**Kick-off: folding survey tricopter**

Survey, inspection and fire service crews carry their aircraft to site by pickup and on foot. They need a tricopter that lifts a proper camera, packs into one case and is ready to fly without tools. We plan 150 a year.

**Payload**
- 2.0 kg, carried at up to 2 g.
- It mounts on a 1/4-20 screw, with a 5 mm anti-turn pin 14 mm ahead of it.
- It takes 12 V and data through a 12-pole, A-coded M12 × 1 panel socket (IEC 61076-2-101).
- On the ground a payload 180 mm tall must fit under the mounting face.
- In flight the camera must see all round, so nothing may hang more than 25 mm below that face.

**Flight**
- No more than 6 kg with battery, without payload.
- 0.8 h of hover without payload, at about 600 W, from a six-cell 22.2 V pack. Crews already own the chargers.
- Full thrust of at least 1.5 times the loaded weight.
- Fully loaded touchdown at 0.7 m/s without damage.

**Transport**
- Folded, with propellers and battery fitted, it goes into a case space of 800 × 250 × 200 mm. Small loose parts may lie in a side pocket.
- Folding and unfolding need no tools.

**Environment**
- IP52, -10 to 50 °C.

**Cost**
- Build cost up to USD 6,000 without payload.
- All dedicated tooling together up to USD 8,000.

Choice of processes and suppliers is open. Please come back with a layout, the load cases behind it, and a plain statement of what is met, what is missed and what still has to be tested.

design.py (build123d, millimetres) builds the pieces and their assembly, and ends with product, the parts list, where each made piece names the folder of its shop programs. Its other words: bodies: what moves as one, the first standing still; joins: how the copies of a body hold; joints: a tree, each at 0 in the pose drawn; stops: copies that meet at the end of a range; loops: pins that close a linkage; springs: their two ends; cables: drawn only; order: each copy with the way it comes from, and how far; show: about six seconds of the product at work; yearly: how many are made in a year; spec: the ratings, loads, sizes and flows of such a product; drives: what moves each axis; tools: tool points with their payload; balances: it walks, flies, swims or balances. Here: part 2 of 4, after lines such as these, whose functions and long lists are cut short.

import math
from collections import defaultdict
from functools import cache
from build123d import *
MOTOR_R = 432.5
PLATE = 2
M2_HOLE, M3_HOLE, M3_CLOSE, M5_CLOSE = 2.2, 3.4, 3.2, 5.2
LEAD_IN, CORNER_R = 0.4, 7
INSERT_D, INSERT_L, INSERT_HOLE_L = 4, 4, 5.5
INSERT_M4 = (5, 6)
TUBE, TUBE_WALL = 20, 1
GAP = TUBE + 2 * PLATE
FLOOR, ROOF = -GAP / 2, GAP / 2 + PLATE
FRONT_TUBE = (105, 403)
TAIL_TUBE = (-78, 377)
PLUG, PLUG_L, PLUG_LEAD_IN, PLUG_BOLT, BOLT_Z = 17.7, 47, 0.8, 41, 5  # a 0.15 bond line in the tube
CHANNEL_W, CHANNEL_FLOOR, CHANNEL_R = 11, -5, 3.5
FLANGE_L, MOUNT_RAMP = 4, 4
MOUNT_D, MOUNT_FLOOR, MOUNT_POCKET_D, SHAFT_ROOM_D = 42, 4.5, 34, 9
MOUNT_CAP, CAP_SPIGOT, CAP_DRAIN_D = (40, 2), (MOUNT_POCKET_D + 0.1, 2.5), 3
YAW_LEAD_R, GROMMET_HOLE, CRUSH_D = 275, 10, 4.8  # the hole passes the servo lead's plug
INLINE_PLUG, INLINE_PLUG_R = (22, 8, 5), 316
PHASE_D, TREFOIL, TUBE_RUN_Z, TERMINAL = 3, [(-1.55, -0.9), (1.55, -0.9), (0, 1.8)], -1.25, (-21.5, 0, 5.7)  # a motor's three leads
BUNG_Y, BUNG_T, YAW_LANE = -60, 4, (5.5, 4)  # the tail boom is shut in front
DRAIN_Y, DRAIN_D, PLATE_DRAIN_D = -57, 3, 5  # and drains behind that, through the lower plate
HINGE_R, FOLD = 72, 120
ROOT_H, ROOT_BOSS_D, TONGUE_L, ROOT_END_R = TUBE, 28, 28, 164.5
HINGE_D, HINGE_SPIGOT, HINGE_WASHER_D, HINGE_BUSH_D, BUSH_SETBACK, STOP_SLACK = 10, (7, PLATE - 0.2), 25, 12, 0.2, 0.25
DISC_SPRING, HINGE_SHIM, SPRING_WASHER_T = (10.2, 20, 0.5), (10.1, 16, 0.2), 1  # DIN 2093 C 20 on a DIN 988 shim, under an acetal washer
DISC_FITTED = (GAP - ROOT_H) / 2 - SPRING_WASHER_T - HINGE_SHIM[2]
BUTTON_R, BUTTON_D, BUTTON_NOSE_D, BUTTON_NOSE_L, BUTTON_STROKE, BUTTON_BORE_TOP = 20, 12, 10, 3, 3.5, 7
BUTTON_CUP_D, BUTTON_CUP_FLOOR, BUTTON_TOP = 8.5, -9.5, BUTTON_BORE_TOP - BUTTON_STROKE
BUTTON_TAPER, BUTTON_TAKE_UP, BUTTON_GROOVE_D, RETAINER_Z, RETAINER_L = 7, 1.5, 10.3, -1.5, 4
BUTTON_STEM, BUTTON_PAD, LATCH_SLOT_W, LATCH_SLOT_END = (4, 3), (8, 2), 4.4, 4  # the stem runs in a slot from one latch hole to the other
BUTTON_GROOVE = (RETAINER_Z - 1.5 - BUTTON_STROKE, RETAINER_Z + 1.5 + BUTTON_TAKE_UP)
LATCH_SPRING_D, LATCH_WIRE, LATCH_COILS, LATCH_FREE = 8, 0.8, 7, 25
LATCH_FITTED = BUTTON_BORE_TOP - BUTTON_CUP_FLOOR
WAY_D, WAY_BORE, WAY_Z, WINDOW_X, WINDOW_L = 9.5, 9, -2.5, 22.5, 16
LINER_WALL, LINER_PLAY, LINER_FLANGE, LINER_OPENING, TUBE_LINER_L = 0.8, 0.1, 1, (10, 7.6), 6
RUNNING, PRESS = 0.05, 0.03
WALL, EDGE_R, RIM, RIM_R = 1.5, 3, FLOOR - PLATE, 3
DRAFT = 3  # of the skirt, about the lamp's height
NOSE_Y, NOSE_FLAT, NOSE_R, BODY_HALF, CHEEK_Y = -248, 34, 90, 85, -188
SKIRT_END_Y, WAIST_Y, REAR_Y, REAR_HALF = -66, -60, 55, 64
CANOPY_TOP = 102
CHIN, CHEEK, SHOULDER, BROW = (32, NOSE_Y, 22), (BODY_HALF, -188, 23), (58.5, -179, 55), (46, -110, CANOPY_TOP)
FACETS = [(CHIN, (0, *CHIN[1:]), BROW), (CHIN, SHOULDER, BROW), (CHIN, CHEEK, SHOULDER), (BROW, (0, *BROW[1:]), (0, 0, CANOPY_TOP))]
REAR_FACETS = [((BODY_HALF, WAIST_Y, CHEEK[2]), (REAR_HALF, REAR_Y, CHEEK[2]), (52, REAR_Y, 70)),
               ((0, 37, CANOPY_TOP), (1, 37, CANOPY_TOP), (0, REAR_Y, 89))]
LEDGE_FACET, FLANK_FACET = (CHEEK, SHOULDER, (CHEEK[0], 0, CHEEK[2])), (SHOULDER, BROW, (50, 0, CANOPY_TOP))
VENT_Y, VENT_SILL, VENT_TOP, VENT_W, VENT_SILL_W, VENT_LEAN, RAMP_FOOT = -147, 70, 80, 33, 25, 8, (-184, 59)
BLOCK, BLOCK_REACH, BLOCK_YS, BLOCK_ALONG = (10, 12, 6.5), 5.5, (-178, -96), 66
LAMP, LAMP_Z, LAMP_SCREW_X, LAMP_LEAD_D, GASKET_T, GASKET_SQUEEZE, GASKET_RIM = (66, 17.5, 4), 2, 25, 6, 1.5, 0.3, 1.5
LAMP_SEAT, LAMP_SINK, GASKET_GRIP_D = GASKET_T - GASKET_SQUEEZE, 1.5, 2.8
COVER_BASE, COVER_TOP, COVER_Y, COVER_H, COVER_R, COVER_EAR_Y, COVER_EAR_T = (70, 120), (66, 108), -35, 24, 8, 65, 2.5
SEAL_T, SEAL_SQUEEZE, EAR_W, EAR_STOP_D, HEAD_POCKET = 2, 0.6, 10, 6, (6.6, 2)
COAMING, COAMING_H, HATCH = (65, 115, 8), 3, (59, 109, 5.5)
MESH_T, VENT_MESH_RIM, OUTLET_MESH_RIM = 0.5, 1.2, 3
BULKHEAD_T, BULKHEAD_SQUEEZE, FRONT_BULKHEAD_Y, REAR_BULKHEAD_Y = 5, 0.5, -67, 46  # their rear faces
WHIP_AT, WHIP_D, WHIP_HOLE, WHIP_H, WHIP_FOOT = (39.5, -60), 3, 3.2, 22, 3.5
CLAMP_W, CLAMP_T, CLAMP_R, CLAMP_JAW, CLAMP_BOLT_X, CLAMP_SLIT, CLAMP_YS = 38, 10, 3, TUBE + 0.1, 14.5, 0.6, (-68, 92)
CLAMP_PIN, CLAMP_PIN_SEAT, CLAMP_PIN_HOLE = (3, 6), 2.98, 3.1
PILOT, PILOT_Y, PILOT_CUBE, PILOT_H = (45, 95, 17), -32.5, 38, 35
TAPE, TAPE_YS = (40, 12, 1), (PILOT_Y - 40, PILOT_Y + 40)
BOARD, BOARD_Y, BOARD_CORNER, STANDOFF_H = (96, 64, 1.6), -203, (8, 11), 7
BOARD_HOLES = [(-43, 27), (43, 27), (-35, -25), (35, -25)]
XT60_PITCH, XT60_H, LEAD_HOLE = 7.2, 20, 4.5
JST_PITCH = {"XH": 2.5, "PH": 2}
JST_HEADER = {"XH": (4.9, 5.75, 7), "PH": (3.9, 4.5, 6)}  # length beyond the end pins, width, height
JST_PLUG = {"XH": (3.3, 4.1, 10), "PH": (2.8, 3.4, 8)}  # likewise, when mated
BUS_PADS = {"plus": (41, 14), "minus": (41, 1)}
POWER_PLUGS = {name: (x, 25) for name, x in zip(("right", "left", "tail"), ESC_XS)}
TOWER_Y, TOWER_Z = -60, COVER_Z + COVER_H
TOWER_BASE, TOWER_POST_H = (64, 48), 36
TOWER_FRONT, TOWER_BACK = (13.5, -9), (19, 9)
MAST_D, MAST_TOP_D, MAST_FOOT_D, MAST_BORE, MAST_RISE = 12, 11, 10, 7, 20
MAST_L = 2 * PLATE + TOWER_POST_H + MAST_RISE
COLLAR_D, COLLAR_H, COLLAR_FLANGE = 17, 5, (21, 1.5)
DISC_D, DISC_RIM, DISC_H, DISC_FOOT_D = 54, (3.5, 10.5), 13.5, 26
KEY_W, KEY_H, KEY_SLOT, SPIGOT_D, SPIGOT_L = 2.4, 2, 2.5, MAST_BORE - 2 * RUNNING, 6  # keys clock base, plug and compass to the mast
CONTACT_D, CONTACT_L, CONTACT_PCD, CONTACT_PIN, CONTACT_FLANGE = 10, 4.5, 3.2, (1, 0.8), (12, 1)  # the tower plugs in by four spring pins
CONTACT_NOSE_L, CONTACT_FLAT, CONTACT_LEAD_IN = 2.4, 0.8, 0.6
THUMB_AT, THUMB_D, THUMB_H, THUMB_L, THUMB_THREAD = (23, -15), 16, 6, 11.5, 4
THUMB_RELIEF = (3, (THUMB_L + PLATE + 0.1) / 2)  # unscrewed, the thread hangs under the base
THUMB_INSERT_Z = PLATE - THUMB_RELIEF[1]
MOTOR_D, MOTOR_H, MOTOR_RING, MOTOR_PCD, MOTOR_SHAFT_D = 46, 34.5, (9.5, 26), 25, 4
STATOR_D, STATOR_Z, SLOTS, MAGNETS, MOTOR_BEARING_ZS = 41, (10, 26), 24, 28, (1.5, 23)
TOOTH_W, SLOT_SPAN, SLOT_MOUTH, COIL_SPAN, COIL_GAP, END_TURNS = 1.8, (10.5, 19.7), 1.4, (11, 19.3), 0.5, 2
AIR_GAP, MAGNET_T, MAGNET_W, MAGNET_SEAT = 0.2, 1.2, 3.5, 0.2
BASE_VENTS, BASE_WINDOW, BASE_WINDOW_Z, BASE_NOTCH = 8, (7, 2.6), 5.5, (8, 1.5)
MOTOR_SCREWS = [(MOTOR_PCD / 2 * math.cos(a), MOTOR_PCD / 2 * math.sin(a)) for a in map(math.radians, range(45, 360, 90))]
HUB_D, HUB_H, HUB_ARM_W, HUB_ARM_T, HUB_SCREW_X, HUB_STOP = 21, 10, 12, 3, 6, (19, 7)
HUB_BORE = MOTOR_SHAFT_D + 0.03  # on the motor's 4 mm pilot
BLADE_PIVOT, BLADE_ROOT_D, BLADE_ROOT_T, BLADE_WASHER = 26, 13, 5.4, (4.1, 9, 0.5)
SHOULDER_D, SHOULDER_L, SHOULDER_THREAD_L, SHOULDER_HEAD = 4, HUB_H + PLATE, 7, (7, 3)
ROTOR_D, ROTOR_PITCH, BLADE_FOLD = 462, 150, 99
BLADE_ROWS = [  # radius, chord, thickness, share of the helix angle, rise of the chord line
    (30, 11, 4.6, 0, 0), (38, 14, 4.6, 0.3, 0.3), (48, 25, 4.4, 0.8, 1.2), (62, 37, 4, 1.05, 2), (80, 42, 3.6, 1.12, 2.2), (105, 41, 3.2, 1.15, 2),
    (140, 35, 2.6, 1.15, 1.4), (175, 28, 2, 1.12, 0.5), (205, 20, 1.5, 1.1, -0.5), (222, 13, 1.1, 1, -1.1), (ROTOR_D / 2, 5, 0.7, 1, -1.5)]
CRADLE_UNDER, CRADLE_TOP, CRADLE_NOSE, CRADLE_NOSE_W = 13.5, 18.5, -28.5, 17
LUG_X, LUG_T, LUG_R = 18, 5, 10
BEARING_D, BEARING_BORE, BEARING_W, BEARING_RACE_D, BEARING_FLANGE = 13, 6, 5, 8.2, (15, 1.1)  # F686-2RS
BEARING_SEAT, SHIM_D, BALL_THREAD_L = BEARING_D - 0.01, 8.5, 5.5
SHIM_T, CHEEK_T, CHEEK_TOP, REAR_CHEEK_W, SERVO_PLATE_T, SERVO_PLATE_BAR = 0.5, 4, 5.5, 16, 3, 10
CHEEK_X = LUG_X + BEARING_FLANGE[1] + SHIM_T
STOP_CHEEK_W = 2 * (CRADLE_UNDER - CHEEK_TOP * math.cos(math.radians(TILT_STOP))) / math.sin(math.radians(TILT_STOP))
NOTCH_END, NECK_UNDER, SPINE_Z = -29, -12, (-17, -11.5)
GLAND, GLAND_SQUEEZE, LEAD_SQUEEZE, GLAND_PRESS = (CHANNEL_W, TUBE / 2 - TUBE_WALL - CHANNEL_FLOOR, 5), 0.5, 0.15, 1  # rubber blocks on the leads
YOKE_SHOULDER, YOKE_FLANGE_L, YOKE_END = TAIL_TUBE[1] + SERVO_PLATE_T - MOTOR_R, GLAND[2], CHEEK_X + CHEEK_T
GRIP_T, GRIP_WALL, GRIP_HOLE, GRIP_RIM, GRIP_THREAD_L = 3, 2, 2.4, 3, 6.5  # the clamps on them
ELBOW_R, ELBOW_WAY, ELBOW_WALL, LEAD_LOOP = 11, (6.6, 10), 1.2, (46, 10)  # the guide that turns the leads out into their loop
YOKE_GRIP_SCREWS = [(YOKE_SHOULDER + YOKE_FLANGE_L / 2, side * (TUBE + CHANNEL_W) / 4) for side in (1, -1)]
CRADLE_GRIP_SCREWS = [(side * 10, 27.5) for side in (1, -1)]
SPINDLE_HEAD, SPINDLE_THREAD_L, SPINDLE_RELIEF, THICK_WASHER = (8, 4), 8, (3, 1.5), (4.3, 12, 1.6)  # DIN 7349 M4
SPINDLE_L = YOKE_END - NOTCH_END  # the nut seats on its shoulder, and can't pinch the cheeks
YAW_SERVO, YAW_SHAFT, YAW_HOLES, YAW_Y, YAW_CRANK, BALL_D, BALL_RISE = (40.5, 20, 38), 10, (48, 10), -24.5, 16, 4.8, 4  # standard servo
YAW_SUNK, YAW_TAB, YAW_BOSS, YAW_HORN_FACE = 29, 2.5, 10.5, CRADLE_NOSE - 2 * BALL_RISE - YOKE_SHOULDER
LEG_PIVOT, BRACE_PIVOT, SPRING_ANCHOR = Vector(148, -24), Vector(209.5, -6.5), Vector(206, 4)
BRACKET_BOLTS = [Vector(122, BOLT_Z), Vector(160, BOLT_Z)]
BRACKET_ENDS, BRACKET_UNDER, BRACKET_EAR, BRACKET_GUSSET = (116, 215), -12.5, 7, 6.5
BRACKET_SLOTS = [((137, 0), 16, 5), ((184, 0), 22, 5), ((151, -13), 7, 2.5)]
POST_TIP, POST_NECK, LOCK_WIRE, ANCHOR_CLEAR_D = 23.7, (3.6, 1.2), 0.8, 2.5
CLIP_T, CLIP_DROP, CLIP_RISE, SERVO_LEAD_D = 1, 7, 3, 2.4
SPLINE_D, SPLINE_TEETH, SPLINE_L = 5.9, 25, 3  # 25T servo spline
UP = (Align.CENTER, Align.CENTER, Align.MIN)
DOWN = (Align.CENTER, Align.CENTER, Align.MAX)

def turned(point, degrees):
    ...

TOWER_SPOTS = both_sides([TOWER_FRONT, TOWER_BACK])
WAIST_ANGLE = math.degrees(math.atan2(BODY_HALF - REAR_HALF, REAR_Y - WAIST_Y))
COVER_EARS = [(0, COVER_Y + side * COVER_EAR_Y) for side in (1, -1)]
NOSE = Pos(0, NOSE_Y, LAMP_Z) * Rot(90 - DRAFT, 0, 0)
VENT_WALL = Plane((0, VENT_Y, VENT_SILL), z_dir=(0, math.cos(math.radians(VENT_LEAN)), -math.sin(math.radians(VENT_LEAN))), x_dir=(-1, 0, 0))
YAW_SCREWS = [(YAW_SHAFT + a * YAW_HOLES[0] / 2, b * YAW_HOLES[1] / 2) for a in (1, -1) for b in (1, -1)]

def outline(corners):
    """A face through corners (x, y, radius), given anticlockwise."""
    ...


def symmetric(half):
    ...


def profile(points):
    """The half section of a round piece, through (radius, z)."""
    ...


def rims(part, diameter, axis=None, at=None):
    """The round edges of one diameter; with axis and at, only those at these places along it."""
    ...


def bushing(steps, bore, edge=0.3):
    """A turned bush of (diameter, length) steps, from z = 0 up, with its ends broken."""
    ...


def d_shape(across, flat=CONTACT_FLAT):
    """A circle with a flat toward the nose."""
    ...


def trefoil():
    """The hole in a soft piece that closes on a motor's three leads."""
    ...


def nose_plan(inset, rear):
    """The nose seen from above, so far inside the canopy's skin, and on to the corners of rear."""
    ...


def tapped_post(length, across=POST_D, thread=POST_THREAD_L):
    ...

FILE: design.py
@cache
def make_autopilot():
    wide, long, high = PILOT
    with BuildPart() as pilot:
        with BuildSketch():
            RectangleRounded(wide, long, 4)
        extrude(amount=high)
        with BuildSketch(Plane.XY.offset(high)):
            with Locations((0, (long - PILOT_CUBE) / 2 - 4)):
                RectangleRounded(PILOT_CUBE, PILOT_CUBE, 4)
        extrude(amount=PILOT_H - high)
        chamfer(pilot.edges().group_by(Axis.Z)[-1], 2)
        with Locations((0, -19, high)), GridLocations(26, 9, 2, 5):
            Box(11, 4.5, 8, mode=Mode.SUBTRACT)
    return pilot.part


@cache
def make_foam_tape():
    with BuildPart() as tape:
        Box(*TAPE, align=UP)
    return tape.part


def board_corners():
    wide, long, _ = BOARD
    half = [(wide / 2 - BOARD_CORNER[0], -long / 2), (wide / 2, BOARD_CORNER[1] - long / 2), (wide / 2, long / 2)]
    return [*half, *[(-x, y) for x, y in reversed(half)]]


@cache
def make_power_board():
    with BuildPart() as board:
        with BuildSketch():
            Polygon(*board_corners(), align=None)
        extrude(amount=BOARD[2])
        with Locations(*BOARD_HOLES):
            Hole(M3_CLOSE / 2)
        with Locations(*BUS_PADS.values(), *[(x + side * XT60_PITCH / 2, y) for x, y in POWER_PLUGS.values() for side in (1, -1)]):
            Hole(LEAD_HOLE / 2)
    return board.part


@cache
def make_standoff():
    return bushing([(6, STANDOFF_H)], M3_CLOSE, 0)


@cache
def make_signal_plug(series, pins):  # a JST header with its plug in it
    _, header_w, header_h = JST_HEADER[series]
    with BuildPart() as plug:
        for ends, wide, high in (JST_HEADER[series], JST_PLUG[series]):
            Box((pins - 1) * JST_PITCH[series] + ends, wide, high, align=UP)
        with Locations((0, -header_w / 2, header_h)):
            Box(1.2, 1.1, 4, align=DOWN, mode=Mode.SUBTRACT)
    return plug.part


@cache
def make_power_plug():  # an XT60 pair
    with BuildPart() as plug:
        extrude(outline([(-7.8, -4, 0), (5, -4, 0), (7.8, -1.5, 0), (7.8, 1.5, 0), (5, 4, 0), (-7.8, 4, 0)]), amount=XT60_H)
        with Locations(*[(0, y, z) for y in (4, -4) for z in (13, 15, 17)]):
            Box(9, 1, 0.8, mode=Mode.SUBTRACT)
    return plug.part


@cache
def make_inline_plug():  # the yaw servo's own plug and its socket, drawn in one
    long, wide, thick = INLINE_PLUG
    with BuildPart() as plug:
        Box(long, wide, thick, align=UP)
        fillet(plug.edges().filter_by(Axis.X).group_by(Axis.Z)[-1], 1)
        with Locations((0, 0, thick)):
            Box(0.6, wide, 1, mode=Mode.SUBTRACT)
    return plug.part


# ================================================================ canopy, cover, lamp
def facet(corners, side):
    a, b, c = (Vector(side * x, y, z) for x, y, z in corners)
    normal = (b - a).cross(c - a)
    return Plane(a, z_dir=normal if normal.dot(a - Vector(0, WAIST_Y, CHIN[2])) > 0 else -normal)


def faceted(facets):
    """The plan drawn up and cut by facets, one edge radius inside the skin. It runs on past the rim and the rear edge."""
    past, draft = 20, math.radians(DRAFT)
    rear = Vector(REAR_HALF, REAR_Y) + turned((0, past), WAIST_ANGLE)
    with BuildPart() as core:
        with BuildSketch(Plane.XY.offset(RIM - past)):
            add(nose_plan(EDGE_R / math.cos(draft) - (LAMP_Z - RIM + past) * math.tan(draft), [(BODY_HALF, WAIST_Y), (rear.X, rear.Y)]))
        extrude(amount=CANOPY_TOP - RIM + past, taper=DRAFT)
        for corners in facets:
            for side in (1, -1):
                split(bisect_by=facet(corners, side).offset(-EDGE_R), keep=Keep.BOTTOM)
    return core.part


@cache
def hull(inset):
    """The canopy's body with rounded edges, so far inside its skin: a wide ledge and a narrow cabin."""
    with BuildPart() as body:
        ledge, cabin = [offset(faceted([*FACETS, *REAR_FACETS, flank]), amount=EDGE_R - inset, kind=Kind.ARC, mode=Mode.PRIVATE)
                        for flank in (LEDGE_FACET, FLANK_FACET)]
        add(ledge.fuse(cabin, tol=0.001))  # the rounds that both share merge into one skin
    return body.part


def scoop(grow):
    """The air scoop: a ramp in the windscreen that climbs to the slot, with flaring sides and a back that leans."""
    foot_y, foot_z = RAMP_FOOT
    slope, flare = (VENT_SILL - foot_z) / (VENT_Y - foot_y), (VENT_W - VENT_SILL_W) / 2 / (VENT_TOP - VENT_SILL - 2)
    half = VENT_SILL_W / 2 + grow * (math.hypot(1, flare) - flare)
    with BuildPart() as ramp:
        for y in (foot_y - 10, VENT_Y + 10):
            with BuildSketch(Plane.XZ.offset(-y)):
                sill = VENT_SILL + slope * (y - VENT_Y) - grow * math.hypot(1, slope)
                add(symmetric([(half, sill, 2 + grow), (half + 20 * flare, sill + 20, 0)]))
        loft(ruled=True)
        split(bisect_by=VENT_WALL.offset(grow), keep=Keep.BOTTOM)
    return ramp.part


def canopy_form(inset):
    """The closed shape so far inside the canopy's skin; one wall inside, it is the forming tool."""
    wide, long, radius = COAMING
    shrink = inset * math.tan(math.radians(22.5))
    with BuildPart() as form:
        add(hull(inset))
        with BuildSketch(Plane.XY.offset(CANOPY_TOP - inset)):  # a coaming round the hatch keeps rain out
            with Locations((0, COVER_Y)):
                RectangleRounded(wide - 2 * shrink, long - 2 * shrink, radius - shrink)
        extrude(amount=COAMING_H, taper=45)
        fillet(form.edges().group_by(Axis.Z)[-1], EDGE_R + 1 - inset)
        add(scoop(inset), mode=Mode.SUBTRACT)
    return form.part


def vent():
    return symmetric([(VENT_SILL_W / 2 - 0.5, VENT_SILL + 1.2, 2), (VENT_W / 2 - 0.5, VENT_TOP - 1, 1.6)])


@cache
def make_vent_mesh():  # it keeps rain and dust out of the air slot
    with BuildPart() as mesh:
        with BuildSketch():
            with Locations((0, -VENT_SILL)):
                add(vent())
            offset(amount=VENT_MESH_RIM)
        extrude(amount=MESH_T)
    return mesh.part


@cache
def make_canopy():
    with BuildPart() as canopy:
        add(canopy_form(0))
        add(canopy_form(WALL), mode=Mode.SUBTRACT)
        with BuildSketch(Plane.YZ):  # the rim steps up behind the skirt, so that the booms fold under it
            add(outline([(2 * NOSE_Y, RIM, 0), (SKIRT_END_Y, RIM, 0), (SKIRT_END_Y, ROOF, RIM_R), (REAR_Y, ROOF, 0), (REAR_Y, 2 * CANOPY_TOP, 0),
                         (2 * NOSE_Y, 2 * CANOPY_TOP, 0)]))
        extrude(amount=2 * BODY_HALF, both=True, mode=Mode.INTERSECT)
        with BuildSketch(Plane.XZ.offset(-VENT_Y)):
            add(vent())
        extrude(amount=3 * WALL, both=True, mode=Mode.SUBTRACT)
        with BuildSketch(Plane.XY.offset(CANOPY_TOP)):
            with Locations((0, COVER_Y)):
                RectangleRounded(*HATCH)
            with Locations(*COVER_EARS):
                Circle(M3_HOLE / 2)
            with Locations(WHIP_AT):
                Circle(WHIP_HOLE / 2)
        extrude(amount=COAMING_H, both=True, mode=Mode.SUBTRACT)
        with BuildSketch(Plane(NOSE)):
            Circle(LAMP_LEAD_D / 2)
            with Locations((LAMP_SCREW_X, 0), (-LAMP_SCREW_X, 0)):
                Circle(M3_HOLE / 2)
        extrude(amount=2 * WALL, both=True, mode=Mode.SUBTRACT)
    return canopy.part


@cache
def make_fixing_block():
    deep, long, high = BLOCK
    with BuildPart() as block:
        with BuildSketch(Plane.XZ):
            Polygon((BLOCK_REACH - deep, 0), (BLOCK_REACH, 0), (BLOCK_REACH - high * math.tan(math.radians(DRAFT)), high),
                    (BLOCK_REACH - deep, high), align=None)
        extrude(amount=long / 2, both=True)
        fillet(block.edges().filter_by(Axis.Z), 3)
        Cylinder(INSERT_D / 2, INSERT_HOLE_L, align=UP, mode=Mode.SUBTRACT)
    return block.part


def cover_body(inset):
    with BuildPart() as body:
        for (wide, long), z in ((COVER_BASE, 0), (COVER_TOP, COVER_H - inset)):
            with BuildSketch(Plane.XY.offset(z)):
                RectangleRounded(wide - 2 * inset, long - 2 * inset, COVER_R - inset)
        loft(ruled=True)
    return body.part


@cache
def make_cover():
    tower = Vector(0, TOWER_Y - COVER_Y, COVER_H)
    with BuildPart() as cover:
        add(cover_body(0))
        fillet(cover.edges().group_by(Axis.Z)[-1], 1.5)
        with BuildSketch():
            SlotCenterToCenter(2 * COVER_EAR_Y, EAR_W, rotation=90)
        extrude(amount=COVER_EAR_T)
        add(cover_body(WALL), mode=Mode.SUBTRACT)
        with Locations((0, COVER_EAR_Y), (0, -COVER_EAR_Y)):  # stops that set the seal's squeeze
            Cylinder(EAR_STOP_D / 2, SEAL_T - SEAL_SQUEEZE, align=DOWN)
            Hole(M3_HOLE / 2)
        for spots, (d, deep), boss in (([THUMB_AT], (INSERT_M4[0], THUMB_L + 0.5), 2 * INSERT_M4[0]),
                                       (TOWER_SPOTS, HEAD_POCKET, HEAD_POCKET[0] + 2 * WALL)):  # blind; the tower's screw heads clock it
            with Locations(*[tower + Vector(spot) for spot in spots]):
                Cylinder(boss / 2, deep + WALL, align=DOWN)
                Cylinder(d / 2, deep, align=DOWN, mode=Mode.SUBTRACT)
        with Locations(tower + Vector(THUMB_AT)):
            Cylinder(INSERT_M4[0] / 2 + 0.3, -THUMB_INSERT_Z, align=DOWN, mode=Mode.SUBTRACT)
        with Locations(tower):
            Cylinder(CONTACT_D / 2 + 2, CONTACT_L, align=DOWN)
        extrude(Pos(tower) * d_shape(CONTACT_D + 0.2), amount=-CONTACT_L, mode=Mode.SUBTRACT)
    return cover.part


@cache
def make_cover_seal():
    with BuildPart() as seal:
        with BuildSketch():
            RectangleRounded(*[size + 1 for size in COVER_BASE], COVER_R + 0.5)
            SlotCenterToCenter(2 * COVER_EAR_Y, EAR_W, rotation=90)
            RectangleRounded(*COAMING, mode=Mode.SUBTRACT)
        extrude(amount=SEAL_T)
        with Locations((0, COVER_EAR_Y), (0, -COVER_EAR_Y)):
            Hole(EAR_STOP_D / 2)
    return seal.part


@cache
def make_lamp():
    long, wide, thick = LAMP
    with BuildPart() as lamp:
        with BuildSketch():
            SlotOverall(long, wide)
        extrude(amount=thick)
        fillet(lamp.edges().group_by(Axis.Z)[-1], 1.5)
        with Locations((0, 0, thick)):
            with GridLocations(3, 0, 13, 1):  # the lens' flutes
                Box(0.8, wide - 6, 0.8, mode=Mode.SUBTRACT)
            with Locations((LAMP_SCREW_X, 0), (-LAMP_SCREW_X, 0)):
                CounterBoreHole(M3_HOLE / 2, 3.6, LAMP_SINK)
    return lamp.part


@cache
def make_lamp_gasket():
    with BuildPart() as gasket:
        with BuildSketch():
            SlotOverall(LAMP[0] + GASKET_RIM, LAMP[1] + 2 * GASKET_RIM)
            Circle(LAMP_LEAD_D / 2, mode=Mode.SUBTRACT)
            with Locations((LAMP_SCREW_X, 0), (-LAMP_SCREW_X, 0)):  # they seal on the screws
                Circle(GASKET_GRIP_D / 2, mode=Mode.SUBTRACT)
        extrude(amount=GASKET_T)
    return gasket.part


@cache
def make_whip():
    with BuildPart() as whip:
        Cylinder(WHIP_D / 2, WHIP_H + WALL, align=UP)
        fillet(whip.edges().group_by(Axis.Z)[-1], 1)
        Cylinder(2.5, WHIP_FOOT, align=DOWN)
    return whip.part

# ================================================================ antenna tower
@cache
def make_tower_base():
    with BuildPart() as base:
        with BuildSketch():
            RectangleRounded(*TOWER_BASE, 8)
            Rectangle(KEY_SLOT + 0.1, MAST_D / 2 + 1, align=(Align.CENTER, Align.MIN), mode=Mode.SUBTRACT)
        extrude(amount=PLATE)
        Hole(MAST_FOOT_D / 2 + 0.1)
        with Locations(*TOWER_SPOTS):
            Hole(M3_HOLE / 2)
        with Locations(THUMB_AT):
            Hole(THUMB_THREAD / 2)
    return base.part


@cache
def make_tower_top():
    with BuildPart() as top:
        extrude(symmetric([(TOWER_FRONT[0] + 3.5, TOWER_FRONT[1] - 5, 4), (TOWER_BACK[0] + 5.5, TOWER_BACK[1] + 5, 4)]), amount=PLATE)
        Hole(MAST_TOP_D / 2 + 0.1)
        with Locations(*TOWER_SPOTS):
            Hole(M3_HOLE / 2)
    return top.part


@cache
def make_tower_post():
    return tapped_post(TOWER_POST_H)


@cache
def make_mast():
    with BuildPart() as mast:
        add(bushing([(MAST_FOOT_D, PLATE), (MAST_D, TOWER_POST_H), (MAST_TOP_D - RUNNING, PLATE + MAST_RISE)], MAST_BORE))
        with BuildSketch(Plane.XZ):
            with Locations((0, 0), (0, MAST_L)):
                SlotCenterToCenter(2 * KEY_H, KEY_SLOT, rotation=90)
        extrude(amount=-MAST_D, mode=Mode.SUBTRACT)
    return mast.part


@cache
def make_mast_collar():
    across, thick = COLLAR_FLANGE
    with BuildPart() as collar:
        add(bushing([(across, thick), (COLLAR_D, COLLAR_H - thick)], MAST_TOP_D))
        chamfer(rims(collar, MAST_TOP_D), LEAD_IN)
    return collar.part


@cache
def make_gnss_disc():
    low, high = DISC_RIM
    with BuildPart() as disc:
        with BuildSketch(Plane.XZ):
            with BuildLine():
                Polyline((0, DISC_H), (0, 0), (DISC_FOOT_D / 2, 0), (DISC_D / 2, low), (DISC_D / 2, high))
                TangentArc((0, DISC_H), (DISC_D / 2, high), tangent=(1, 0))
            make_face()
        revolve(axis=Axis.Z)
        fillet(rims(disc, DISC_D), 1.2)
        Cylinder(SPIGOT_D / 2, SPIGOT_L, align=DOWN)  # its keyed spigot
        Box(KEY_W, MAST_TOP_D / 2 - 0.4, KEY_H, align=(Align.CENTER, Align.MIN, Align.MAX))
    return disc.part


@cache
def make_contact_pads():
    with BuildPart() as pads:
        extrude(d_shape(CONTACT_D), amount=-CONTACT_L)
        extrude(d_shape(SPIGOT_D + 0.2), amount=-CONTACT_NOSE_L - CONTACT_PIN[1], mode=Mode.SUBTRACT)
        chamfer(pads.faces().sort_by(Axis.Z)[-1].inner_wires()[0].edges(), CONTACT_LEAD_IN)
        with Locations((0, 0, -CONTACT_L)):
            Cylinder(CONTACT_FLANGE[0] / 2, CONTACT_FLANGE[1], align=DOWN)
    return pads.part


@cache
def make_contact_pins():  # its nose centres and clocks it before the pins touch
    with BuildPart() as pins:
        extrude(d_shape(SPIGOT_D), amount=-CONTACT_NOSE_L)
        chamfer(pins.edges().group_by(Axis.Z)[0], CONTACT_LEAD_IN)
        Cylinder(SPIGOT_D / 2, SPIGOT_L, align=UP)
        Box(KEY_W, MAST_D / 2 + 0.8, KEY_H, align=(Align.CENTER, Align.MIN, Align.MIN))
        with Locations((0, 0, -CONTACT_NOSE_L)), PolarLocations(CONTACT_PCD / 2, 4, start_angle=45):
            Cylinder(CONTACT_PIN[0] / 2, CONTACT_PIN[1], align=DOWN)
    return pins.part


@cache
def make_thumb_screw():
    neck, relief, rim, crest = THUMB_RELIEF[0] / 2, THUMB_RELIEF[1], THUMB_D / 2, THUMB_THREAD / 2
    with BuildPart() as screw:
        revolve(profile([(0, -THUMB_L), (neck, -THUMB_L), (crest, crest - neck - THUMB_L), (crest, -relief), (neck, -relief), (neck, 0), (rim - 0.5, 0),
                         (rim, 0.5), (rim, THUMB_H - 2.5), (rim - 4, THUMB_H), (0, THUMB_H)]), Axis.Z)
    return screw.part


# ================================================================ booms
def sleeved_bolts(start):
    """Bolts that cross the tube where no root block fills it."""
    return [*BRACKET_BOLTS, BRACE_PIVOT] if start == TAIL_TUBE[0] else [BRACE_PIVOT]


def boom_holes(start, end):
    bolts = [(spot, CRUSH_D if spot in sleeved_bolts(start) else M3_CLOSE) for spot in (*BRACKET_BOLTS, BRACE_PIVOT)]
    return [*bolts, (Vector(end - PLUG_BOLT, BOLT_Z), CRUSH_D), (SPRING_ANCHOR, ANCHOR_CLEAR_D)]


@cache
def make_boom(start, end, lead=None):
    with BuildPart() as boom:
        with BuildSketch(Plane.YZ.offset(start)):
            RectangleRounded(TUBE, TUBE, TUBE_WALL)
            Rectangle(TUBE - 2 * TUBE_WALL, TUBE - 2 * TUBE_WALL, mode=Mode.SUBTRACT)
        extrude(amount=end - start)
        with BuildSketch(Plane.XZ):
            for spot, d in boom_holes(start, end):
                with Locations(spot):
                    Circle(d / 2)
        extrude(amount=TUBE, both=True, mode=Mode.SUBTRACT)
        if lead:
            with Locations((lead, -TUBE / 2, 0)):
                Cylinder(GROMMET_HOLE / 2, TUBE, rotation=(90, 0, 0), mode=Mode.SUBTRACT)
            with Locations(*[(r, 0) for r in CLAMP_YS]):
                Hole(CLAMP_PIN_HOLE / 2)
            with Locations((DRAIN_Y, 0)):
                Cylinder(DRAIN_D / 2, TUBE, align=DOWN, mode=Mode.SUBTRACT)
    return boom.part


@cache
def make_crush_sleeve():
    return bushing([(CRUSH_D - RUNNING, TUBE)], M3_CLOSE, 0.15)


@cache
def make_tube_liner():  # it keeps the leads off the sawn end of the tail boom
    outside = TUBE - 2 * TUBE_WALL - 2 * LINER_PLAY
    with BuildPart() as liner:
        for size, length in ((outside, -TUBE_LINER_L), (TUBE, LINER_FLANGE)):
            with BuildSketch():
                RectangleRounded(size, size, TUBE_WALL)
                RectangleRounded(outside - 2 * LINER_WALL, outside - 2 * LINER_WALL, 2, mode=Mode.SUBTRACT)
            extrude(amount=length)
        fillet(liner.faces().sort_by(Axis.Z)[-1].inner_wires()[0].edges(), LINER_WALL)
    return liner.part


@cache
def make_boom_bung():  # it shuts the tail boom off from the electronics; the leads go through it before their plugs are fitted
    size = TUBE - 2 * TUBE_WALL + 2 * BULKHEAD_SQUEEZE
    with BuildPart() as bung:
        with BuildSketch():
            RectangleRounded(size, size, BULKHEAD_SQUEEZE)
            with Locations((0, TUBE_RUN_Z)):
                add(trefoil(), mode=Mode.SUBTRACT)
            with Locations(YAW_LANE):
                Circle(SERVO_LEAD_D / 2 - LEAD_SQUEEZE, mode=Mode.SUBTRACT)
        extrude(amount=BUNG_T)
    return bung.part


def boom_plug(shoulder, end):
    """The square plug that is bonded into a tube, with a lead-in at its end."""
    with BuildPart() as plug:
        with Locations(((shoulder + end) / 2, 0)):
            Box(abs(end - shoulder), PLUG, PLUG)
        chamfer(plug.faces().sort_by_distance((end, 0, 0))[0].edges(), PLUG_LEAD_IN)
    return plug.part


def root_plan(end):
    with BuildSketch() as plan:
        add(outline([(-TONGUE_L, -TUBE / 2, 3), (end, -TUBE / 2, 0), (end, TUBE / 2, 0), (-TONGUE_L, TUBE / 2, 3)]))
        Circle(ROOT_BOSS_D / 2)
        fillet([v for v in plan.vertices() if abs(abs(v.Y) - TUBE / 2) < 1e-6 and abs(v.X) < ROOT_BOSS_D / 2], CORNER_R)
    return plan.sketch


@cache
def make_root_block():
    shoulder, end = FRONT_TUBE[0] - HINGE_R, ROOT_END_R - HINGE_R
    with BuildPart() as root:
        extrude(root_plan(shoulder), amount=ROOT_H / 2, both=True)
        add(boom_plug(shoulder, end))
        Hole(HINGE_BUSH_D / 2)
        with Locations((-BUTTON_R, 0, BUTTON_BORE_TOP)):
            Cylinder(BUTTON_D / 2, TUBE, align=DOWN, mode=Mode.SUBTRACT)
        under, *_, top = root.faces().filter_by(Plane.XY).sort_by(Axis.Z)
        chamfer([mouth.edge() for mouth in under.inner_wires() + top.inner_wires()], LEAD_IN)
        with Locations((-BUTTON_R, TUBE / 2, RETAINER_Z)):
            Cylinder(1.5, TUBE, rotation=(90, 0, 0), mode=Mode.SUBTRACT)
        with BuildSketch(Plane.XZ):
            with Locations((WINDOW_X, WAY_Z)):
                SlotOverall(WINDOW_L, WAY_D)
            with Locations(*[(p.X - HINGE_R, p.Y) for p in BRACKET_BOLTS]):
                Circle(M3_CLOSE / 2)
        extrude(amount=TUBE, both=True, mode=Mode.SUBTRACT)
        with BuildSketch(Plane.YZ.offset(end)):
            with Locations((0, WAY_Z)):
                Circle(WAY_BORE / 2)
        extrude(amount=WINDOW_X - end, mode=Mode.SUBTRACT)
    return root.part


@cache
def make_root_liner():  # the leads flex against it when the boom folds
    long, wide = WINDOW_L - LINER_PLAY, WAY_D - LINER_PLAY
    with BuildPart() as liner:
        for grow, length in ((0, -TUBE), (2 * LINER_FLANGE, LINER_FLANGE)):
            with BuildSketch():
                SlotOverall(long + grow, wide + grow)
                SlotOverall(long - 2 * LINER_WALL, wide - 2 * LINER_WALL, mode=Mode.SUBTRACT)
            extrude(amount=length)
        fillet(liner.faces().sort_by(Axis.Z)[-1].inner_wires()[0].edges(), LINER_WALL)
        with BuildSketch(Plane.YZ):
            with Locations((0, -TUBE / 2)):
                SlotOverall(*LINER_OPENING, rotation=90)  # it passes the phases' bullet plugs
        extrude(amount=long, mode=Mode.SUBTRACT)
    return liner.part


@cache
def make_hinge_sleeve():  # its bolt draws both plates onto its shoulders, and the lower spigot is pressed in
    across, long = HINGE_SPIGOT
    with BuildPart() as sleeve:
        add(bushing([(across + PRESS, long), (HINGE_D - RUNNING, GAP), (across - RUNNING, long)], M5_CLOSE))
        chamfer(rims(sleeve, HINGE_D - RUNNING, Axis.Z, [long + GAP]), 0.3)
    return sleeve.part


@cache
def make_hinge_bush():
    with BuildPart() as bush:
        add(bushing([(HINGE_BUSH_D + PRESS, ROOT_H - 2 * BUSH_SETBACK)], HINGE_D))
        chamfer(rims(bush, HINGE_D), 0.3)
    return bush.part


@cache
def make_hinge_washer(thick):
    return bushing([(HINGE_WASHER_D, thick)], HINGE_D + 0.2, 0)


@cache
def make_disc_spring():  # as fitted; it lifts the root against the upper washer, the way that thrust and legs push it
    inner, outer, thick, land = DISC_SPRING[0] / 2, DISC_SPRING[1] / 2, DISC_SPRING[2], 0.3
    with BuildPart() as spring:
        revolve(profile([(inner, 0), (inner + land, 0), (outer, DISC_FITTED - thick), (outer, DISC_FITTED), (outer - land, DISC_FITTED),
                         (inner, thick)]), Axis.Z)
    return spring.part


@cache
def make_latch_button():  # its nose wedges in the plate's hole and follows wear; pressed right in, its pad still stands under the belly
    body, groove, cup, top = (BUTTON_D - RUNNING) / 2, BUTTON_GROOVE_D / 2, BUTTON_CUP_D / 2, BUTTON_TOP
    tip, shoulder, (low, high) = FLOOR - BUTTON_NOSE_L, FLOOR + BUTTON_TAKE_UP, BUTTON_GROOVE
    nose = lambda z: (BUTTON_NOSE_D / 2 + (z - FLOOR) * math.tan(math.radians(BUTTON_TAPER)), z)
    with BuildPart() as button:
        revolve(profile([(0, tip), (nose(tip + 0.5)[0] - 0.5, tip), nose(tip + 0.5), nose(shoulder), (body, shoulder), (body, low), (groove, low),
                         (groove, high), (body, high), (body, top - 0.3), (body - 0.3, top), (cup, top), (cup, BUTTON_CUP_FLOOR),
                         (0, BUTTON_CUP_FLOOR)]), Axis.Z)
        for (across, long), z in ((BUTTON_STEM, tip), (BUTTON_PAD, tip - BUTTON_STEM[1])):
            with Locations((0, 0, z)):
                Cylinder(across / 2, long, align=DOWN)
        chamfer(button.edges().sort_by(Axis.Z)[0], 0.5)
    return button.part


@cache
def make_latch_spring():
    return bushing([(LATCH_SPRING_D, LATCH_FITTED)], LATCH_SPRING_D - 2 * LATCH_WIRE, 0)


def mount_plan(start):
    with BuildSketch() as plan:
        Circle(MOUNT_D / 2)
        with Locations((start / 2, 0)):
            Rectangle(-start, TUBE)
        fillet([v for v in plan.vertices() if start < v.X < 0 and abs(abs(v.Y) - TUBE / 2) < 1e-6], 10)
    return plan.sketch


def channel_plan(start, end):
    """The way for the motor's leads."""
    return outline([(start, -CHANNEL_W / 2, CHANNEL_R), (end, -CHANNEL_W / 2, CHANNEL_R), (end, CHANNEL_W / 2, CHANNEL_R),
                    (start, CHANNEL_W / 2, CHANNEL_R)])


@cache
def make_motor_mount():
    shoulder = FRONT_TUBE[1] - MOTOR_R
    flange = shoulder + FLANGE_L
    with BuildPart() as mount:
        extrude(mount_plan(shoulder), amount=TUBE / 2, dir=(0, 0, -1))
        with BuildSketch(Plane.XZ):  # the flange, with a ramp down to the motor's seat
            Polygon((shoulder, 0), (flange + MOUNT_RAMP, 0), (flange, MOUNT_RAMP), (flange, TUBE / 2), (shoulder, TUBE / 2), align=None)
        extrude(amount=TUBE, both=True)
        extrude(mount_plan(shoulder), amount=TUBE, both=True, mode=Mode.INTERSECT)
        add(boom_plug(shoulder, shoulder - PLUG_L))
        with BuildSketch(Plane.XY.offset(CHANNEL_FLOOR)):
            add(channel_plan(shoulder - 2 * PLUG_L, -MOUNT_D / 2))
        extrude(amount=TUBE, mode=Mode.SUBTRACT)
        with Locations((0, 0, -MOUNT_FLOOR)):
            Cylinder(MOUNT_POCKET_D / 2, TUBE, align=DOWN, mode=Mode.SUBTRACT)
        Hole(SHAFT_ROOM_D / 2)
        with Locations(*MOTOR_SCREWS):  # M3 on the motor's 25 mm circle
            Hole(M3_CLOSE / 2)
        with Locations((shoulder - PLUG_BOLT, 0, BOLT_Z)):
            Cylinder(CRUSH_D / 2, TUBE, rotation=(90, 0, 0), mode=Mode.SUBTRACT)
    return mount.part


@cache
def make_mount_cap():
    return bushing([MOUNT_CAP, CAP_SPIGOT], CAP_DRAIN_D)


# ================================================================ motor: a 4116 outrunner, its leads toward -x
@cache
def make_motor_base():
    with BuildPart() as base:
        revolve(profile([(4.5, 0), (20, 0), (22, 2.5), (22, MOTOR_RING[0] - 0.5), (20.8, MOTOR_RING[0] - 0.5), (20.8, 4), (6.5, 4), (6.5, 27),
                         (4.5, 27), (4.5, 23), (3.7, 23), (3.7, 5.5), (4.5, 5.5)]), Axis.Z)
        with PolarLocations(20.5, BASE_VENTS, start_angle=180 / BASE_VENTS) as vents:
            Box(7, *BASE_NOTCH, align=UP, mode=Mode.SUBTRACT)
        with BuildSketch(*[Plane(at * Plane.YZ.location) for at in vents.locations]):
            with Locations((0, BASE_WINDOW_Z)):
                SlotOverall(*BASE_WINDOW)
        extrude(amount=2, both=True, mode=Mode.SUBTRACT)
        with Locations((-21, 0, 1.5)):
            Box(6, 8, 10, align=UP, mode=Mode.SUBTRACT)
        with Locations(*MOTOR_SCREWS):
            Hole(1.5)
    return base.part


def pitch_sector(span, less):
    """The corners of one slot pitch between two radii, made so much narrower."""
    side = [(r, r * math.tan(math.pi / SLOTS) - less / 2) for r in span]
    return [*[(x, -y) for x, y in side], *side[::-1]]


@cache
def make_motor_stator():
    with BuildPart() as stator:
        with BuildSketch(Plane.XY.offset(STATOR_Z[0])):
            Circle(STATOR_D / 2)
            with PolarLocations(0, SLOTS, start_angle=180 / SLOTS):
                Polygon(*pitch_sector(SLOT_SPAN, TOOTH_W), align=None, mode=Mode.SUBTRACT)
            with PolarLocations(STATOR_D / 2, SLOTS, start_angle=180 / SLOTS):
                Rectangle(2 * SLOT_MOUTH, SLOT_MOUTH, mode=Mode.SUBTRACT)
            Circle(6.5, mode=Mode.SUBTRACT)
        extrude(amount=STATOR_Z[1] - STATOR_Z[0])
    return stator.part


@cache
def make_motor_winding():
    low, high = STATOR_Z
    with BuildPart() as winding:
        with BuildSketch(Plane.XY.offset(low - END_TURNS)):
            with PolarLocations(0, SLOTS):
                Polygon(*pitch_sector(COIL_SPAN, COIL_GAP), align=None)
        extrude(amount=high - low + 2 * END_TURNS)
        with BuildSketch(Plane.XY.offset(low - END_TURNS - 1.5)):
            Circle(13.5)
            Circle(11.5, mode=Mode.SUBTRACT)
        extrude(amount=2)
        with Locations((-17, 0, 6.3)):
            Box(9, 7, 4.6)
        add(make_motor_stator(), mode=Mode.SUBTRACT)
    return winding.part


@cache
def make_motor_bearing():  # 4 x 9 x 4
    return bushing([(9, 4)], MOTOR_SHAFT_D + 0.02, 0.2)


@cache
def make_motor_ring():
    seat = STATOR_D / 2 + AIR_GAP + MAGNET_T
    with BuildPart() as ring:
        with BuildSketch(Plane.XY.offset(MOTOR_RING[0])):
            Circle(MOTOR_D / 2)
            Circle(seat, mode=Mode.SUBTRACT)
        extrude(amount=MOTOR_RING[1] - MOTOR_RING[0])
        with Locations((0, 0, STATOR_Z[0])), PolarLocations(seat - MAGNET_T, MAGNETS):  # the magnets' backs follow the ring
            Box(MAGNET_T + MAGNET_SEAT, MAGNET_W, STATOR_Z[1] - STATOR_Z[0], align=(Align.MIN, Align.CENTER, Align.MIN))
    return ring.part


@cache
def make_motor_cap():
    low = MOTOR_RING[1]
    with BuildPart() as cap:
        revolve(profile([(2, low + 1), (2.8, low + 1), (2.8, low + 3), (10, low + 3), (11, low + 5.5), (17, low + 4.5), (21, low + 2), (21, low),
                         (MOTOR_D / 2, low), (MOTOR_D / 2, low + 2.5), (18, low + 6.5), (11, MOTOR_H), (2, MOTOR_H)]), Axis.Z)
        with BuildSketch(Plane.XY.offset(low + 2.2)):
            with PolarLocations(16.8, 6):
                SlotOverall(10.5, 7, rotation=90)
        extrude(amount=10, mode=Mode.SUBTRACT)
        with Locations((HUB_SCREW_X, 0), (-HUB_SCREW_X, 0)):
            Hole(1.5)
    return cap.part


@cache
def make_motor_shaft():  # with its circlip
    with BuildPart() as shaft:
        with Locations((0, 0, -0.5)):
            Cylinder(MOTOR_SHAFT_D / 2, MOTOR_H + 5, align=UP)
        chamfer(shaft.edges().filter_by(GeomType.CIRCLE), 0.3)
        with Locations((0, 0, MOTOR_BEARING_ZS[0])):
            Cylinder(3.2, 0.6, align=DOWN)
    return shaft.part


# ================================================================ rotors
def hub_plan():
    with BuildSketch() as plan:
        SlotCenterToCenter(2 * BLADE_PIVOT, HUB_ARM_W)
        Circle(HUB_D / 2)
        fillet([v for v in plan.vertices() if abs(abs(v.Y) - HUB_ARM_W / 2) < 1e-6 and abs(v.X) < HUB_D / 2], CORNER_R)
    return plan.sketch


@cache
def make_hub():
    with BuildPart() as hub:
        extrude(hub_plan(), amount=HUB_STOP[1])
        with Locations(*[(side * (HUB_STOP[0] + HUB_ARM_W), 0, HUB_ARM_T) for side in (1, -1)]):  # the blades fold against these steps
            Box(2 * HUB_ARM_W, HUB_D, HUB_H, align=UP, mode=Mode.SUBTRACT)
        Cylinder(HUB_D / 2, HUB_H, align=UP)
        Hole(HUB_BORE / 2)
        chamfer(rims(hub, HUB_BORE, Axis.Z, [0]), 0.3)
        for x, d in ((HUB_SCREW_X, M3_CLOSE), (BLADE_PIVOT, SHOULDER_D)):
            with Locations((x, 0), (-x, 0)):
                Hole(d / 2)
    return hub.part


@cache
def make_hub_plate():
    with BuildPart() as plate:
        with BuildSketch():
            SlotCenterToCenter(2 * BLADE_PIVOT, HUB_ARM_W)
            for x, d in ((HUB_SCREW_X, M3_CLOSE), (BLADE_PIVOT, SHOULDER_D)):
                with Locations((x, 0), (-x, 0)):
                    Circle(d / 2, mode=Mode.SUBTRACT)
        extrude(amount=PLATE)
    return plate.part


@cache
def make_blade_screw():
    """A shoulder screw: the blade turns on its ground shank, and the nut seats on the shank's end."""
    (across, high), shank, tip = SHOULDER_HEAD, (SHOULDER_D - 0.03) / 2, -SHOULDER_L - SHOULDER_THREAD_L
    with BuildPart() as screw:
        revolve(profile([(0, tip), (1.15, tip), (1.5, tip + 0.35), (1.5, -SHOULDER_L), (shank, -SHOULDER_L), (shank, 0), (across / 2, 0),
                         (across / 2, high - 0.3), (across / 2 - 0.3, high), (0, high)]), Axis.Z)
        with BuildSketch(Plane.XY.offset(high)):
            RegularPolygon(1.25, 6, major_radius=False)
        extrude(amount=-2, mode=Mode.SUBTRACT)
    return screw.part


@cache
def make_blade(hand):
    """A blade along x from its pivot; hand 1 leads toward +y."""
    with BuildPart() as blade:
        for radius, chord, thick, share, lift in BLADE_ROWS:
            pitch, camber = share * math.degrees(math.atan(ROTOR_PITCH / (2 * math.pi * radius))), min(share, 1) * 0.04 * chord
            points = []
            for k in range(12):
                angle = 2 * math.pi * k / 12
                along = (1 + math.cos(angle)) / 2
                rise = camber * (4 * along * (1 - along) - 0.6) + thick / 2 * math.sin(angle) * (1 - 0.45 * min(share, 1) * math.cos(angle))
                spot = turned(((0.45 - along) * chord, rise), pitch)
                points.append((hand * spot.X, spot.Y + lift))
            with BuildSketch(Plane.YZ.offset(radius - BLADE_PIVOT)):
                with BuildLine():
                    Spline(*points, periodic=True)
                make_face()
        loft()
        Cylinder(BLADE_ROOT_D / 2, BLADE_ROOT_T)
        Hole((SHOULDER_D + RUNNING) / 2)
    return blade.part


# ================================================================ tail tilt
def yoke_plan(start):
    """It is widest at the front cheek, which is the cradle's stop."""
    side = [(start, TUBE / 2, 0), (NOTCH_END - 8, TUBE / 2, CORNER_R), (NOTCH_END - 1, STOP_CHEEK_W / 2, 2), (1 - CHEEK_X, STOP_CHEEK_W / 2, 2),
            (9 - CHEEK_X, REAR_CHEEK_W / 2, CORNER_R), (YOKE_END, REAR_CHEEK_W / 2, 3)]
    return outline([*[(x, -y, radius) for x, y, radius in side], *side[::-1]])


@cache
def make_yoke():
    neck, plug_end = YOKE_SHOULDER + YOKE_FLANGE_L, YOKE_SHOULDER - SERVO_PLATE_T - PLUG_L
    with BuildPart() as yoke:
        with BuildSketch(Plane.XZ):
            Polygon((YOKE_SHOULDER, NECK_UNDER), (NOTCH_END, NECK_UNDER), (NOTCH_END, SPINE_Z[0]), (YOKE_END, SPINE_Z[0]), (YOKE_END, CHEEK_TOP),
                    (CHEEK_X, CHEEK_TOP),
                    (CHEEK_X, SPINE_Z[1]), (-CHEEK_X, SPINE_Z[1]), (-CHEEK_X, CHEEK_TOP), (NOTCH_END, CHEEK_TOP), (NOTCH_END, CHANNEL_FLOOR),
                    (neck, CHANNEL_FLOOR),
                    (neck, TUBE / 2), (YOKE_SHOULDER, TUBE / 2), align=None)
        extrude(amount=TUBE, both=True)
        extrude(yoke_plan(YOKE_SHOULDER), amount=TUBE, both=True, mode=Mode.INTERSECT)
        add(boom_plug(YOKE_SHOULDER, plug_end))
        with BuildSketch(Plane.XY.offset(CHANNEL_FLOOR)):
            add(channel_plan(plug_end - TUBE, NOTCH_END - 1))
        extrude(amount=TUBE, mode=Mode.SUBTRACT)
        with BuildSketch(Plane.YZ.offset(NOTCH_END)):
            Circle(BEARING_BORE / 2)
        extrude(amount=YOKE_END - NOTCH_END, mode=Mode.SUBTRACT)
        with Locations((YOKE_SHOULDER - SERVO_PLATE_T - PLUG_BOLT, 0, BOLT_Z)):
            Cylinder(CRUSH_D / 2, TUBE, rotation=(90, 0, 0), mode=Mode.SUBTRACT)
        with Locations(Plane.XY.offset(TUBE / 2)), Locations(*YOKE_GRIP_SCREWS):
            Cylinder(1, GRIP_THREAD_L, align=DOWN, mode=Mode.SUBTRACT)
            Cylinder(0.8, GRIP_THREAD_L + 2, align=DOWN, mode=Mode.SUBTRACT)
    return yoke.part


def cradle_plan():
    """The motor's seat, with a nose for the link's ball and an ear for the leads' clamp."""
    half, reach = (size + GRIP_RIM for size in CRADLE_GRIP_SCREWS[0])
    with BuildSketch() as plan:
        Circle(MOUNT_D / 2)
        add(outline([(CRADLE_NOSE, -CRADLE_NOSE_W / 2, 2), (0, -CRADLE_NOSE_W / 2, 0), (0, CRADLE_NOSE_W / 2, 0),
                     (CRADLE_NOSE, CRADLE_NOSE_W / 2, 2)]))
        add(symmetric([(half, 0, 0), (half, reach, GRIP_RIM)]))
        fillet([v for v in plan.vertices() if abs(math.hypot(v.X, v.Y) - MOUNT_D / 2) < 1e-6 and abs(v.Y) > 1], CORNER_R)
    return plan.sketch


@cache
def make_cradle():
    with BuildPart() as cradle:
        with BuildSketch(Plane.XY.offset(CRADLE_UNDER)):
            add(cradle_plan())
        extrude(amount=CRADLE_TOP - CRADLE_UNDER)
        with BuildSketch(Plane.YZ.offset(LUG_X - LUG_T), Plane.YZ.offset(-LUG_X)):
            Circle(LUG_R)
            Rectangle(2 * LUG_R, CRADLE_UNDER, align=(Align.CENTER, Align.MIN))
            Circle(BEARING_SEAT / 2, mode=Mode.SUBTRACT)
        extrude(amount=LUG_T)
        chamfer(rims(cradle, BEARING_SEAT, Axis.X, [LUG_X, -LUG_X]), 0.3)
        Hole(SHAFT_ROOM_D / 2)
        with Locations(*MOTOR_SCREWS):
            Hole(M3_CLOSE / 2)
        with Locations(*CRADLE_GRIP_SCREWS):
            Hole(1)
        with Locations(Plane.YZ.offset(CRADLE_NOSE)), Locations((0, YAW_CRANK)):
            Cylinder(1, BALL_THREAD_L, align=UP, mode=Mode.SUBTRACT)
            Cylinder(0.8, BALL_THREAD_L + 2, align=UP, mode=Mode.SUBTRACT)
    return cradle.part


@cache
def make_lead_gland():  # y runs up from its floor; it is threaded on the leads and bedded in silicone sealant
    wide, high, thick = GLAND
    with BuildPart() as gland:
        with BuildSketch():
            with Locations((0, high / 2)):
                RectangleRounded(wide + 2 * GLAND_SQUEEZE, high + 2 * GLAND_SQUEEZE, GLAND_SQUEEZE)
            with Locations((0, TERMINAL[2])):
                add(trefoil(), mode=Mode.SUBTRACT)
        extrude(amount=thick)
    return gland.part


def lead_clamp(section, screw_x):
    """It stands across the leads, on y = 0 over its gland's floor, and two screws draw it down on the rubber."""
    with BuildPart() as clamp:
        extrude(section, amount=GLAND[2])
        with Locations(Plane.XZ), Locations((screw_x, GLAND[2] / 2), (-screw_x, GLAND[2] / 2)):
            Hole(GRIP_HOLE / 2)
    return clamp.part


@cache
def make_yoke_clamp():  # a bar on the yoke's flange, with a tongue in the channel and an elbow that keeps the leads off the metal
    screw_x, seat, tongue = YOKE_GRIP_SCREWS[0][1], TUBE / 2 - CHANNEL_FLOOR, CHANNEL_W / 2 - 0.2
    inner, outer, roof = ELBOW_WAY[0] / 2, ELBOW_WAY[0] / 2 + ELBOW_WALL, ELBOW_WAY[1]
    with BuildPart() as clamp:
        add(lead_clamp(symmetric([(tongue, GLAND[1] - GLAND_PRESS, 0.5), (tongue, seat, 0), (screw_x + GRIP_RIM, seat, 0),
                                  (screw_x + GRIP_RIM, seat + GRIP_T, 1)]), screw_x))
        with BuildSketch(Plane.XY.offset(GLAND[2])):
            add(symmetric([(inner, roof, 2), (inner, 0.5, 0), (outer, 0.5, 0), (outer, roof + ELBOW_WALL, 0)]))
        revolve(axis=Axis((ELBOW_R, 0, GLAND[2]), (0, 1, 0)), revolution_arc=90)
        with Locations((0, roof + ELBOW_WALL / 2, GLAND[2])):
            Box(2 * inner, seat - roof, GRIP_T, align=(Align.CENTER, Align.MIN, Align.MIN))
        mouth = clamp.faces().filter_by(Plane.YZ).filter_by_position(Axis.X, ELBOW_R - 0.1, ELBOW_R + 0.1)[0]
        fillet(mouth.edges().filter_by(lambda edge: abs(edge.center().Z - GLAND[2] - ELBOW_R) < inner + 0.1 and edge.center().Y < roof + 0.1), 0.8)
    return clamp.part


@cache
def make_cradle_clamp():  # a saddle on the cradle's ear
    screw_x, inner, roof = CRADLE_GRIP_SCREWS[0][0], GLAND[0] / 2, GLAND[1] - GLAND_PRESS
    outer, foot = inner + GRIP_WALL, screw_x + GRIP_RIM
    return lead_clamp(symmetric([(inner, roof, 0.5), (inner, 0, 0.5), (foot, 0, 0), (foot, GRIP_T, 0.5), (outer, GRIP_T, 0.5),
                                 (outer, roof + GRIP_T, 2)]), screw_x)

@cache
def make_bearing_outer():
    across, thick = BEARING_FLANGE
    return bushing([(across, thick), (BEARING_D, BEARING_W - thick)], BEARING_RACE_D + 0.8, 0.15)


@cache
def make_bearing_inner():
    return bushing([(BEARING_RACE_D, 0.5), (BEARING_RACE_D + 0.7, BEARING_W - 1), (BEARING_RACE_D, 0.5)], BEARING_BORE, 0)


@cache
def make_spindle():
    flats, high = SPINDLE_HEAD
    shank, neck, thread, tip = (BEARING_BORE - 0.01) / 2, SPINDLE_RELIEF[0] / 2, SPINDLE_L + SPINDLE_RELIEF[1], SPINDLE_L + SPINDLE_THREAD_L
    with BuildPart() as spindle:
        with BuildSketch():
            RegularPolygon(flats / 2, 6, major_radius=False)
        extrude(amount=-high)
        revolve(profile([(0, 0), (shank, 0), (shank, SPINDLE_L - 0.3), (shank - 0.3, SPINDLE_L), (neck, SPINDLE_L), (neck, thread), (2, thread),
                         (2, tip - 0.5), (neck, tip), (0, tip)]), Axis.Z)
    return spindle.part


@cache
def make_servo_plate():  # x runs down the servo from the boom's centre, y across the boom
    long, wide, _ = YAW_SERVO
    low, outer, inner = YAW_SHAFT + long / 2 + SERVO_PLATE_BAR, YAW_Y - wide / 2 - 3.5, YAW_Y + wide / 2 + 3.5
    with BuildPart() as plate:
        with BuildSketch():
            add(outline([(2 * YAW_SHAFT - low, outer, 4), (low, outer, 4), (low, inner, 4), (12.5, inner, 2), (12.5, 12.5, 3), (-12.5, 12.5, 3),
                         (2 * YAW_SHAFT - low, 0, 8)]))
            Rectangle(PLUG + 0.25, PLUG + 0.25, mode=Mode.SUBTRACT)
            with Locations((YAW_SHAFT, YAW_Y)):
                Rectangle(long + 0.5, wide + 0.5, mode=Mode.SUBTRACT)
            with Locations(*[(x, YAW_Y + y) for x, y in YAW_SCREWS]):
                Circle(1.5, mode=Mode.SUBTRACT)
        extrude(amount=SERVO_PLATE_T)
    return plate.part


def servo_case(size, shaft, sunk, tab, holes, hole_d, boss):
    """A servo with its output on the z axis and its tabs on z = 0."""
    long, wide, high = size
    with BuildPart() as case:
        with BuildSketch(Plane.XY.offset(-sunk)):
            with Locations((shaft, 0)):
                RectangleRounded(long, wide, 1.2)
        extrude(amount=high)
        with BuildSketch():
            with Locations((shaft, 0)):
                RectangleRounded(2 * (max(x for x, _ in holes) - shaft) + 1.9 * hole_d, wide - 1, 1.5)
            with Locations(*holes):
                Circle(hole_d / 2, mode=Mode.SUBTRACT)
        extrude(amount=tab)
        Cylinder(boss[0] / 2, boss[1], align=UP)
        with Locations((0, 0, boss[1])):
            Cylinder(3.02, 4, align=DOWN, mode=Mode.SUBTRACT)
    return case.part


def spline():
    with BuildSketch() as teeth:
        Polygon(*[turned((SPLINE_D / 2 - 0.25 * (k % 2), 0), 180 * k / SPLINE_TEETH) for k in range(2 * SPLINE_TEETH)], align=None)
    return teeth.sketch


@cache
def make_servo_output(boss_top, face):
    """The output shaft, from its bearing in the case up to the horn's floor."""
    top = face - 1.2
    with BuildPart() as output:
        with Locations((0, 0, boss_top - 4)):
            Cylinder(3, top - SPLINE_L - boss_top + 4, align=UP)
        extrude(Plane.XY.offset(top) * spline(), amount=-SPLINE_L)
        with Locations((0, 0, top)):
            Cylinder(1, 6, align=DOWN, mode=Mode.SUBTRACT)
    return output.part


def servo_horn(face, thick, length, tip_hole):
    with BuildPart() as horn:
        with BuildSketch(Plane.XY.offset(face)):
            Polygon((0, -4.5), (length, -3.3), (length, 3.3), (0, 4.5), align=None)
            Circle(4.5)
            with Locations((length, 0)):
                Circle(3.3)
                Circle(tip_hole / 2, mode=Mode.SUBTRACT)
        extrude(amount=-thick)
        with Locations((0, 0, face)):
            Cylinder(4.5, SPLINE_L + 1.2, align=DOWN)
        extrude(Plane.XY.offset(face - 1.2) * spline(), amount=-SPLINE_L, mode=Mode.SUBTRACT)
        Hole(M2_HOLE / 2)
    return horn.part


@cache
def make_yaw_servo():
    return servo_case(YAW_SERVO, YAW_SHAFT, YAW_SUNK, YAW_TAB, YAW_SCREWS, M3_HOLE, (14, YAW_BOSS))


@cache
def make_yaw_horn():
    return servo_horn(YAW_HORN_FACE, 3.5, YAW_CRANK, 2)


@cache
def make_link_ball():
    with BuildPart() as ball:
        with Locations((0, 0, BALL_RISE)):
            Sphere(BALL_D / 2)
        Cylinder(1.6, BALL_RISE, align=UP)
        Cylinder(2.2, 1, align=UP)
        split(bisect_by=Plane.XY.offset(BALL_RISE + 1.8), keep=Keep.BOTTOM)
        Hole(1.05)
    return ball.part


@cache
def make_ball_link():
    span = abs(YAW_Y)
    with BuildPart() as link:
        with Locations((0, 0), (span, 0)):
            Cylinder(3.8, 2.8)
        with Locations((span / 2, 0)):
            Cylinder(1.2, span - 6, rotation=(0, 90, 0))
        with Locations((6, 0), (span - 6, 0)):
            Cylinder(1.9, 6, rotation=(0, 90, 0))
        with Locations((0, 0), (span, 0)):
            Sphere(BALL_D / 2 + 0.03, mode=Mode.SUBTRACT)
    return link.part


# ================================================================ legs
@cache
def make_leg_bracket():
    (start, end), r, z, ear = BRACKET_ENDS, LEG_PIVOT.X, LEG_PIVOT.Y, BRACKET_EAR
    with BuildPart() as bracket:
        with BuildSketch():
            add(outline([(start, -TUBE / 2, 2), (r - ear - 1, -TUBE / 2, 4), (r - ear, z - ear, ear - 0.5), (r + ear, z - ear, ear - 0.5),
                         (r + ear + 1.5, BRACKET_UNDER - BRACKET_GUSSET, 4), (r + ear + 1.5 + BRACKET_GUSSET, BRACKET_UNDER, 4),
                         (end, BRACKET_UNDER, 5), (end, TUBE / 2, 5), (start, TUBE / 2, 2)]))
            for middle, long, high in BRACKET_SLOTS:
                with Locations(middle):
                    SlotOverall(long, high, mode=Mode.SUBTRACT)
            with Locations(*BRACKET_BOLTS, LEG_PIVOT, BRACE_PIVOT):
                Circle(M3_CLOSE / 2, mode=Mode.SUBTRACT)
            with Locations(SPRING_ANCHOR):
                Circle(1, mode=Mode.SUBTRACT)
        extrude(amount=PLATE)
    return bracket.part
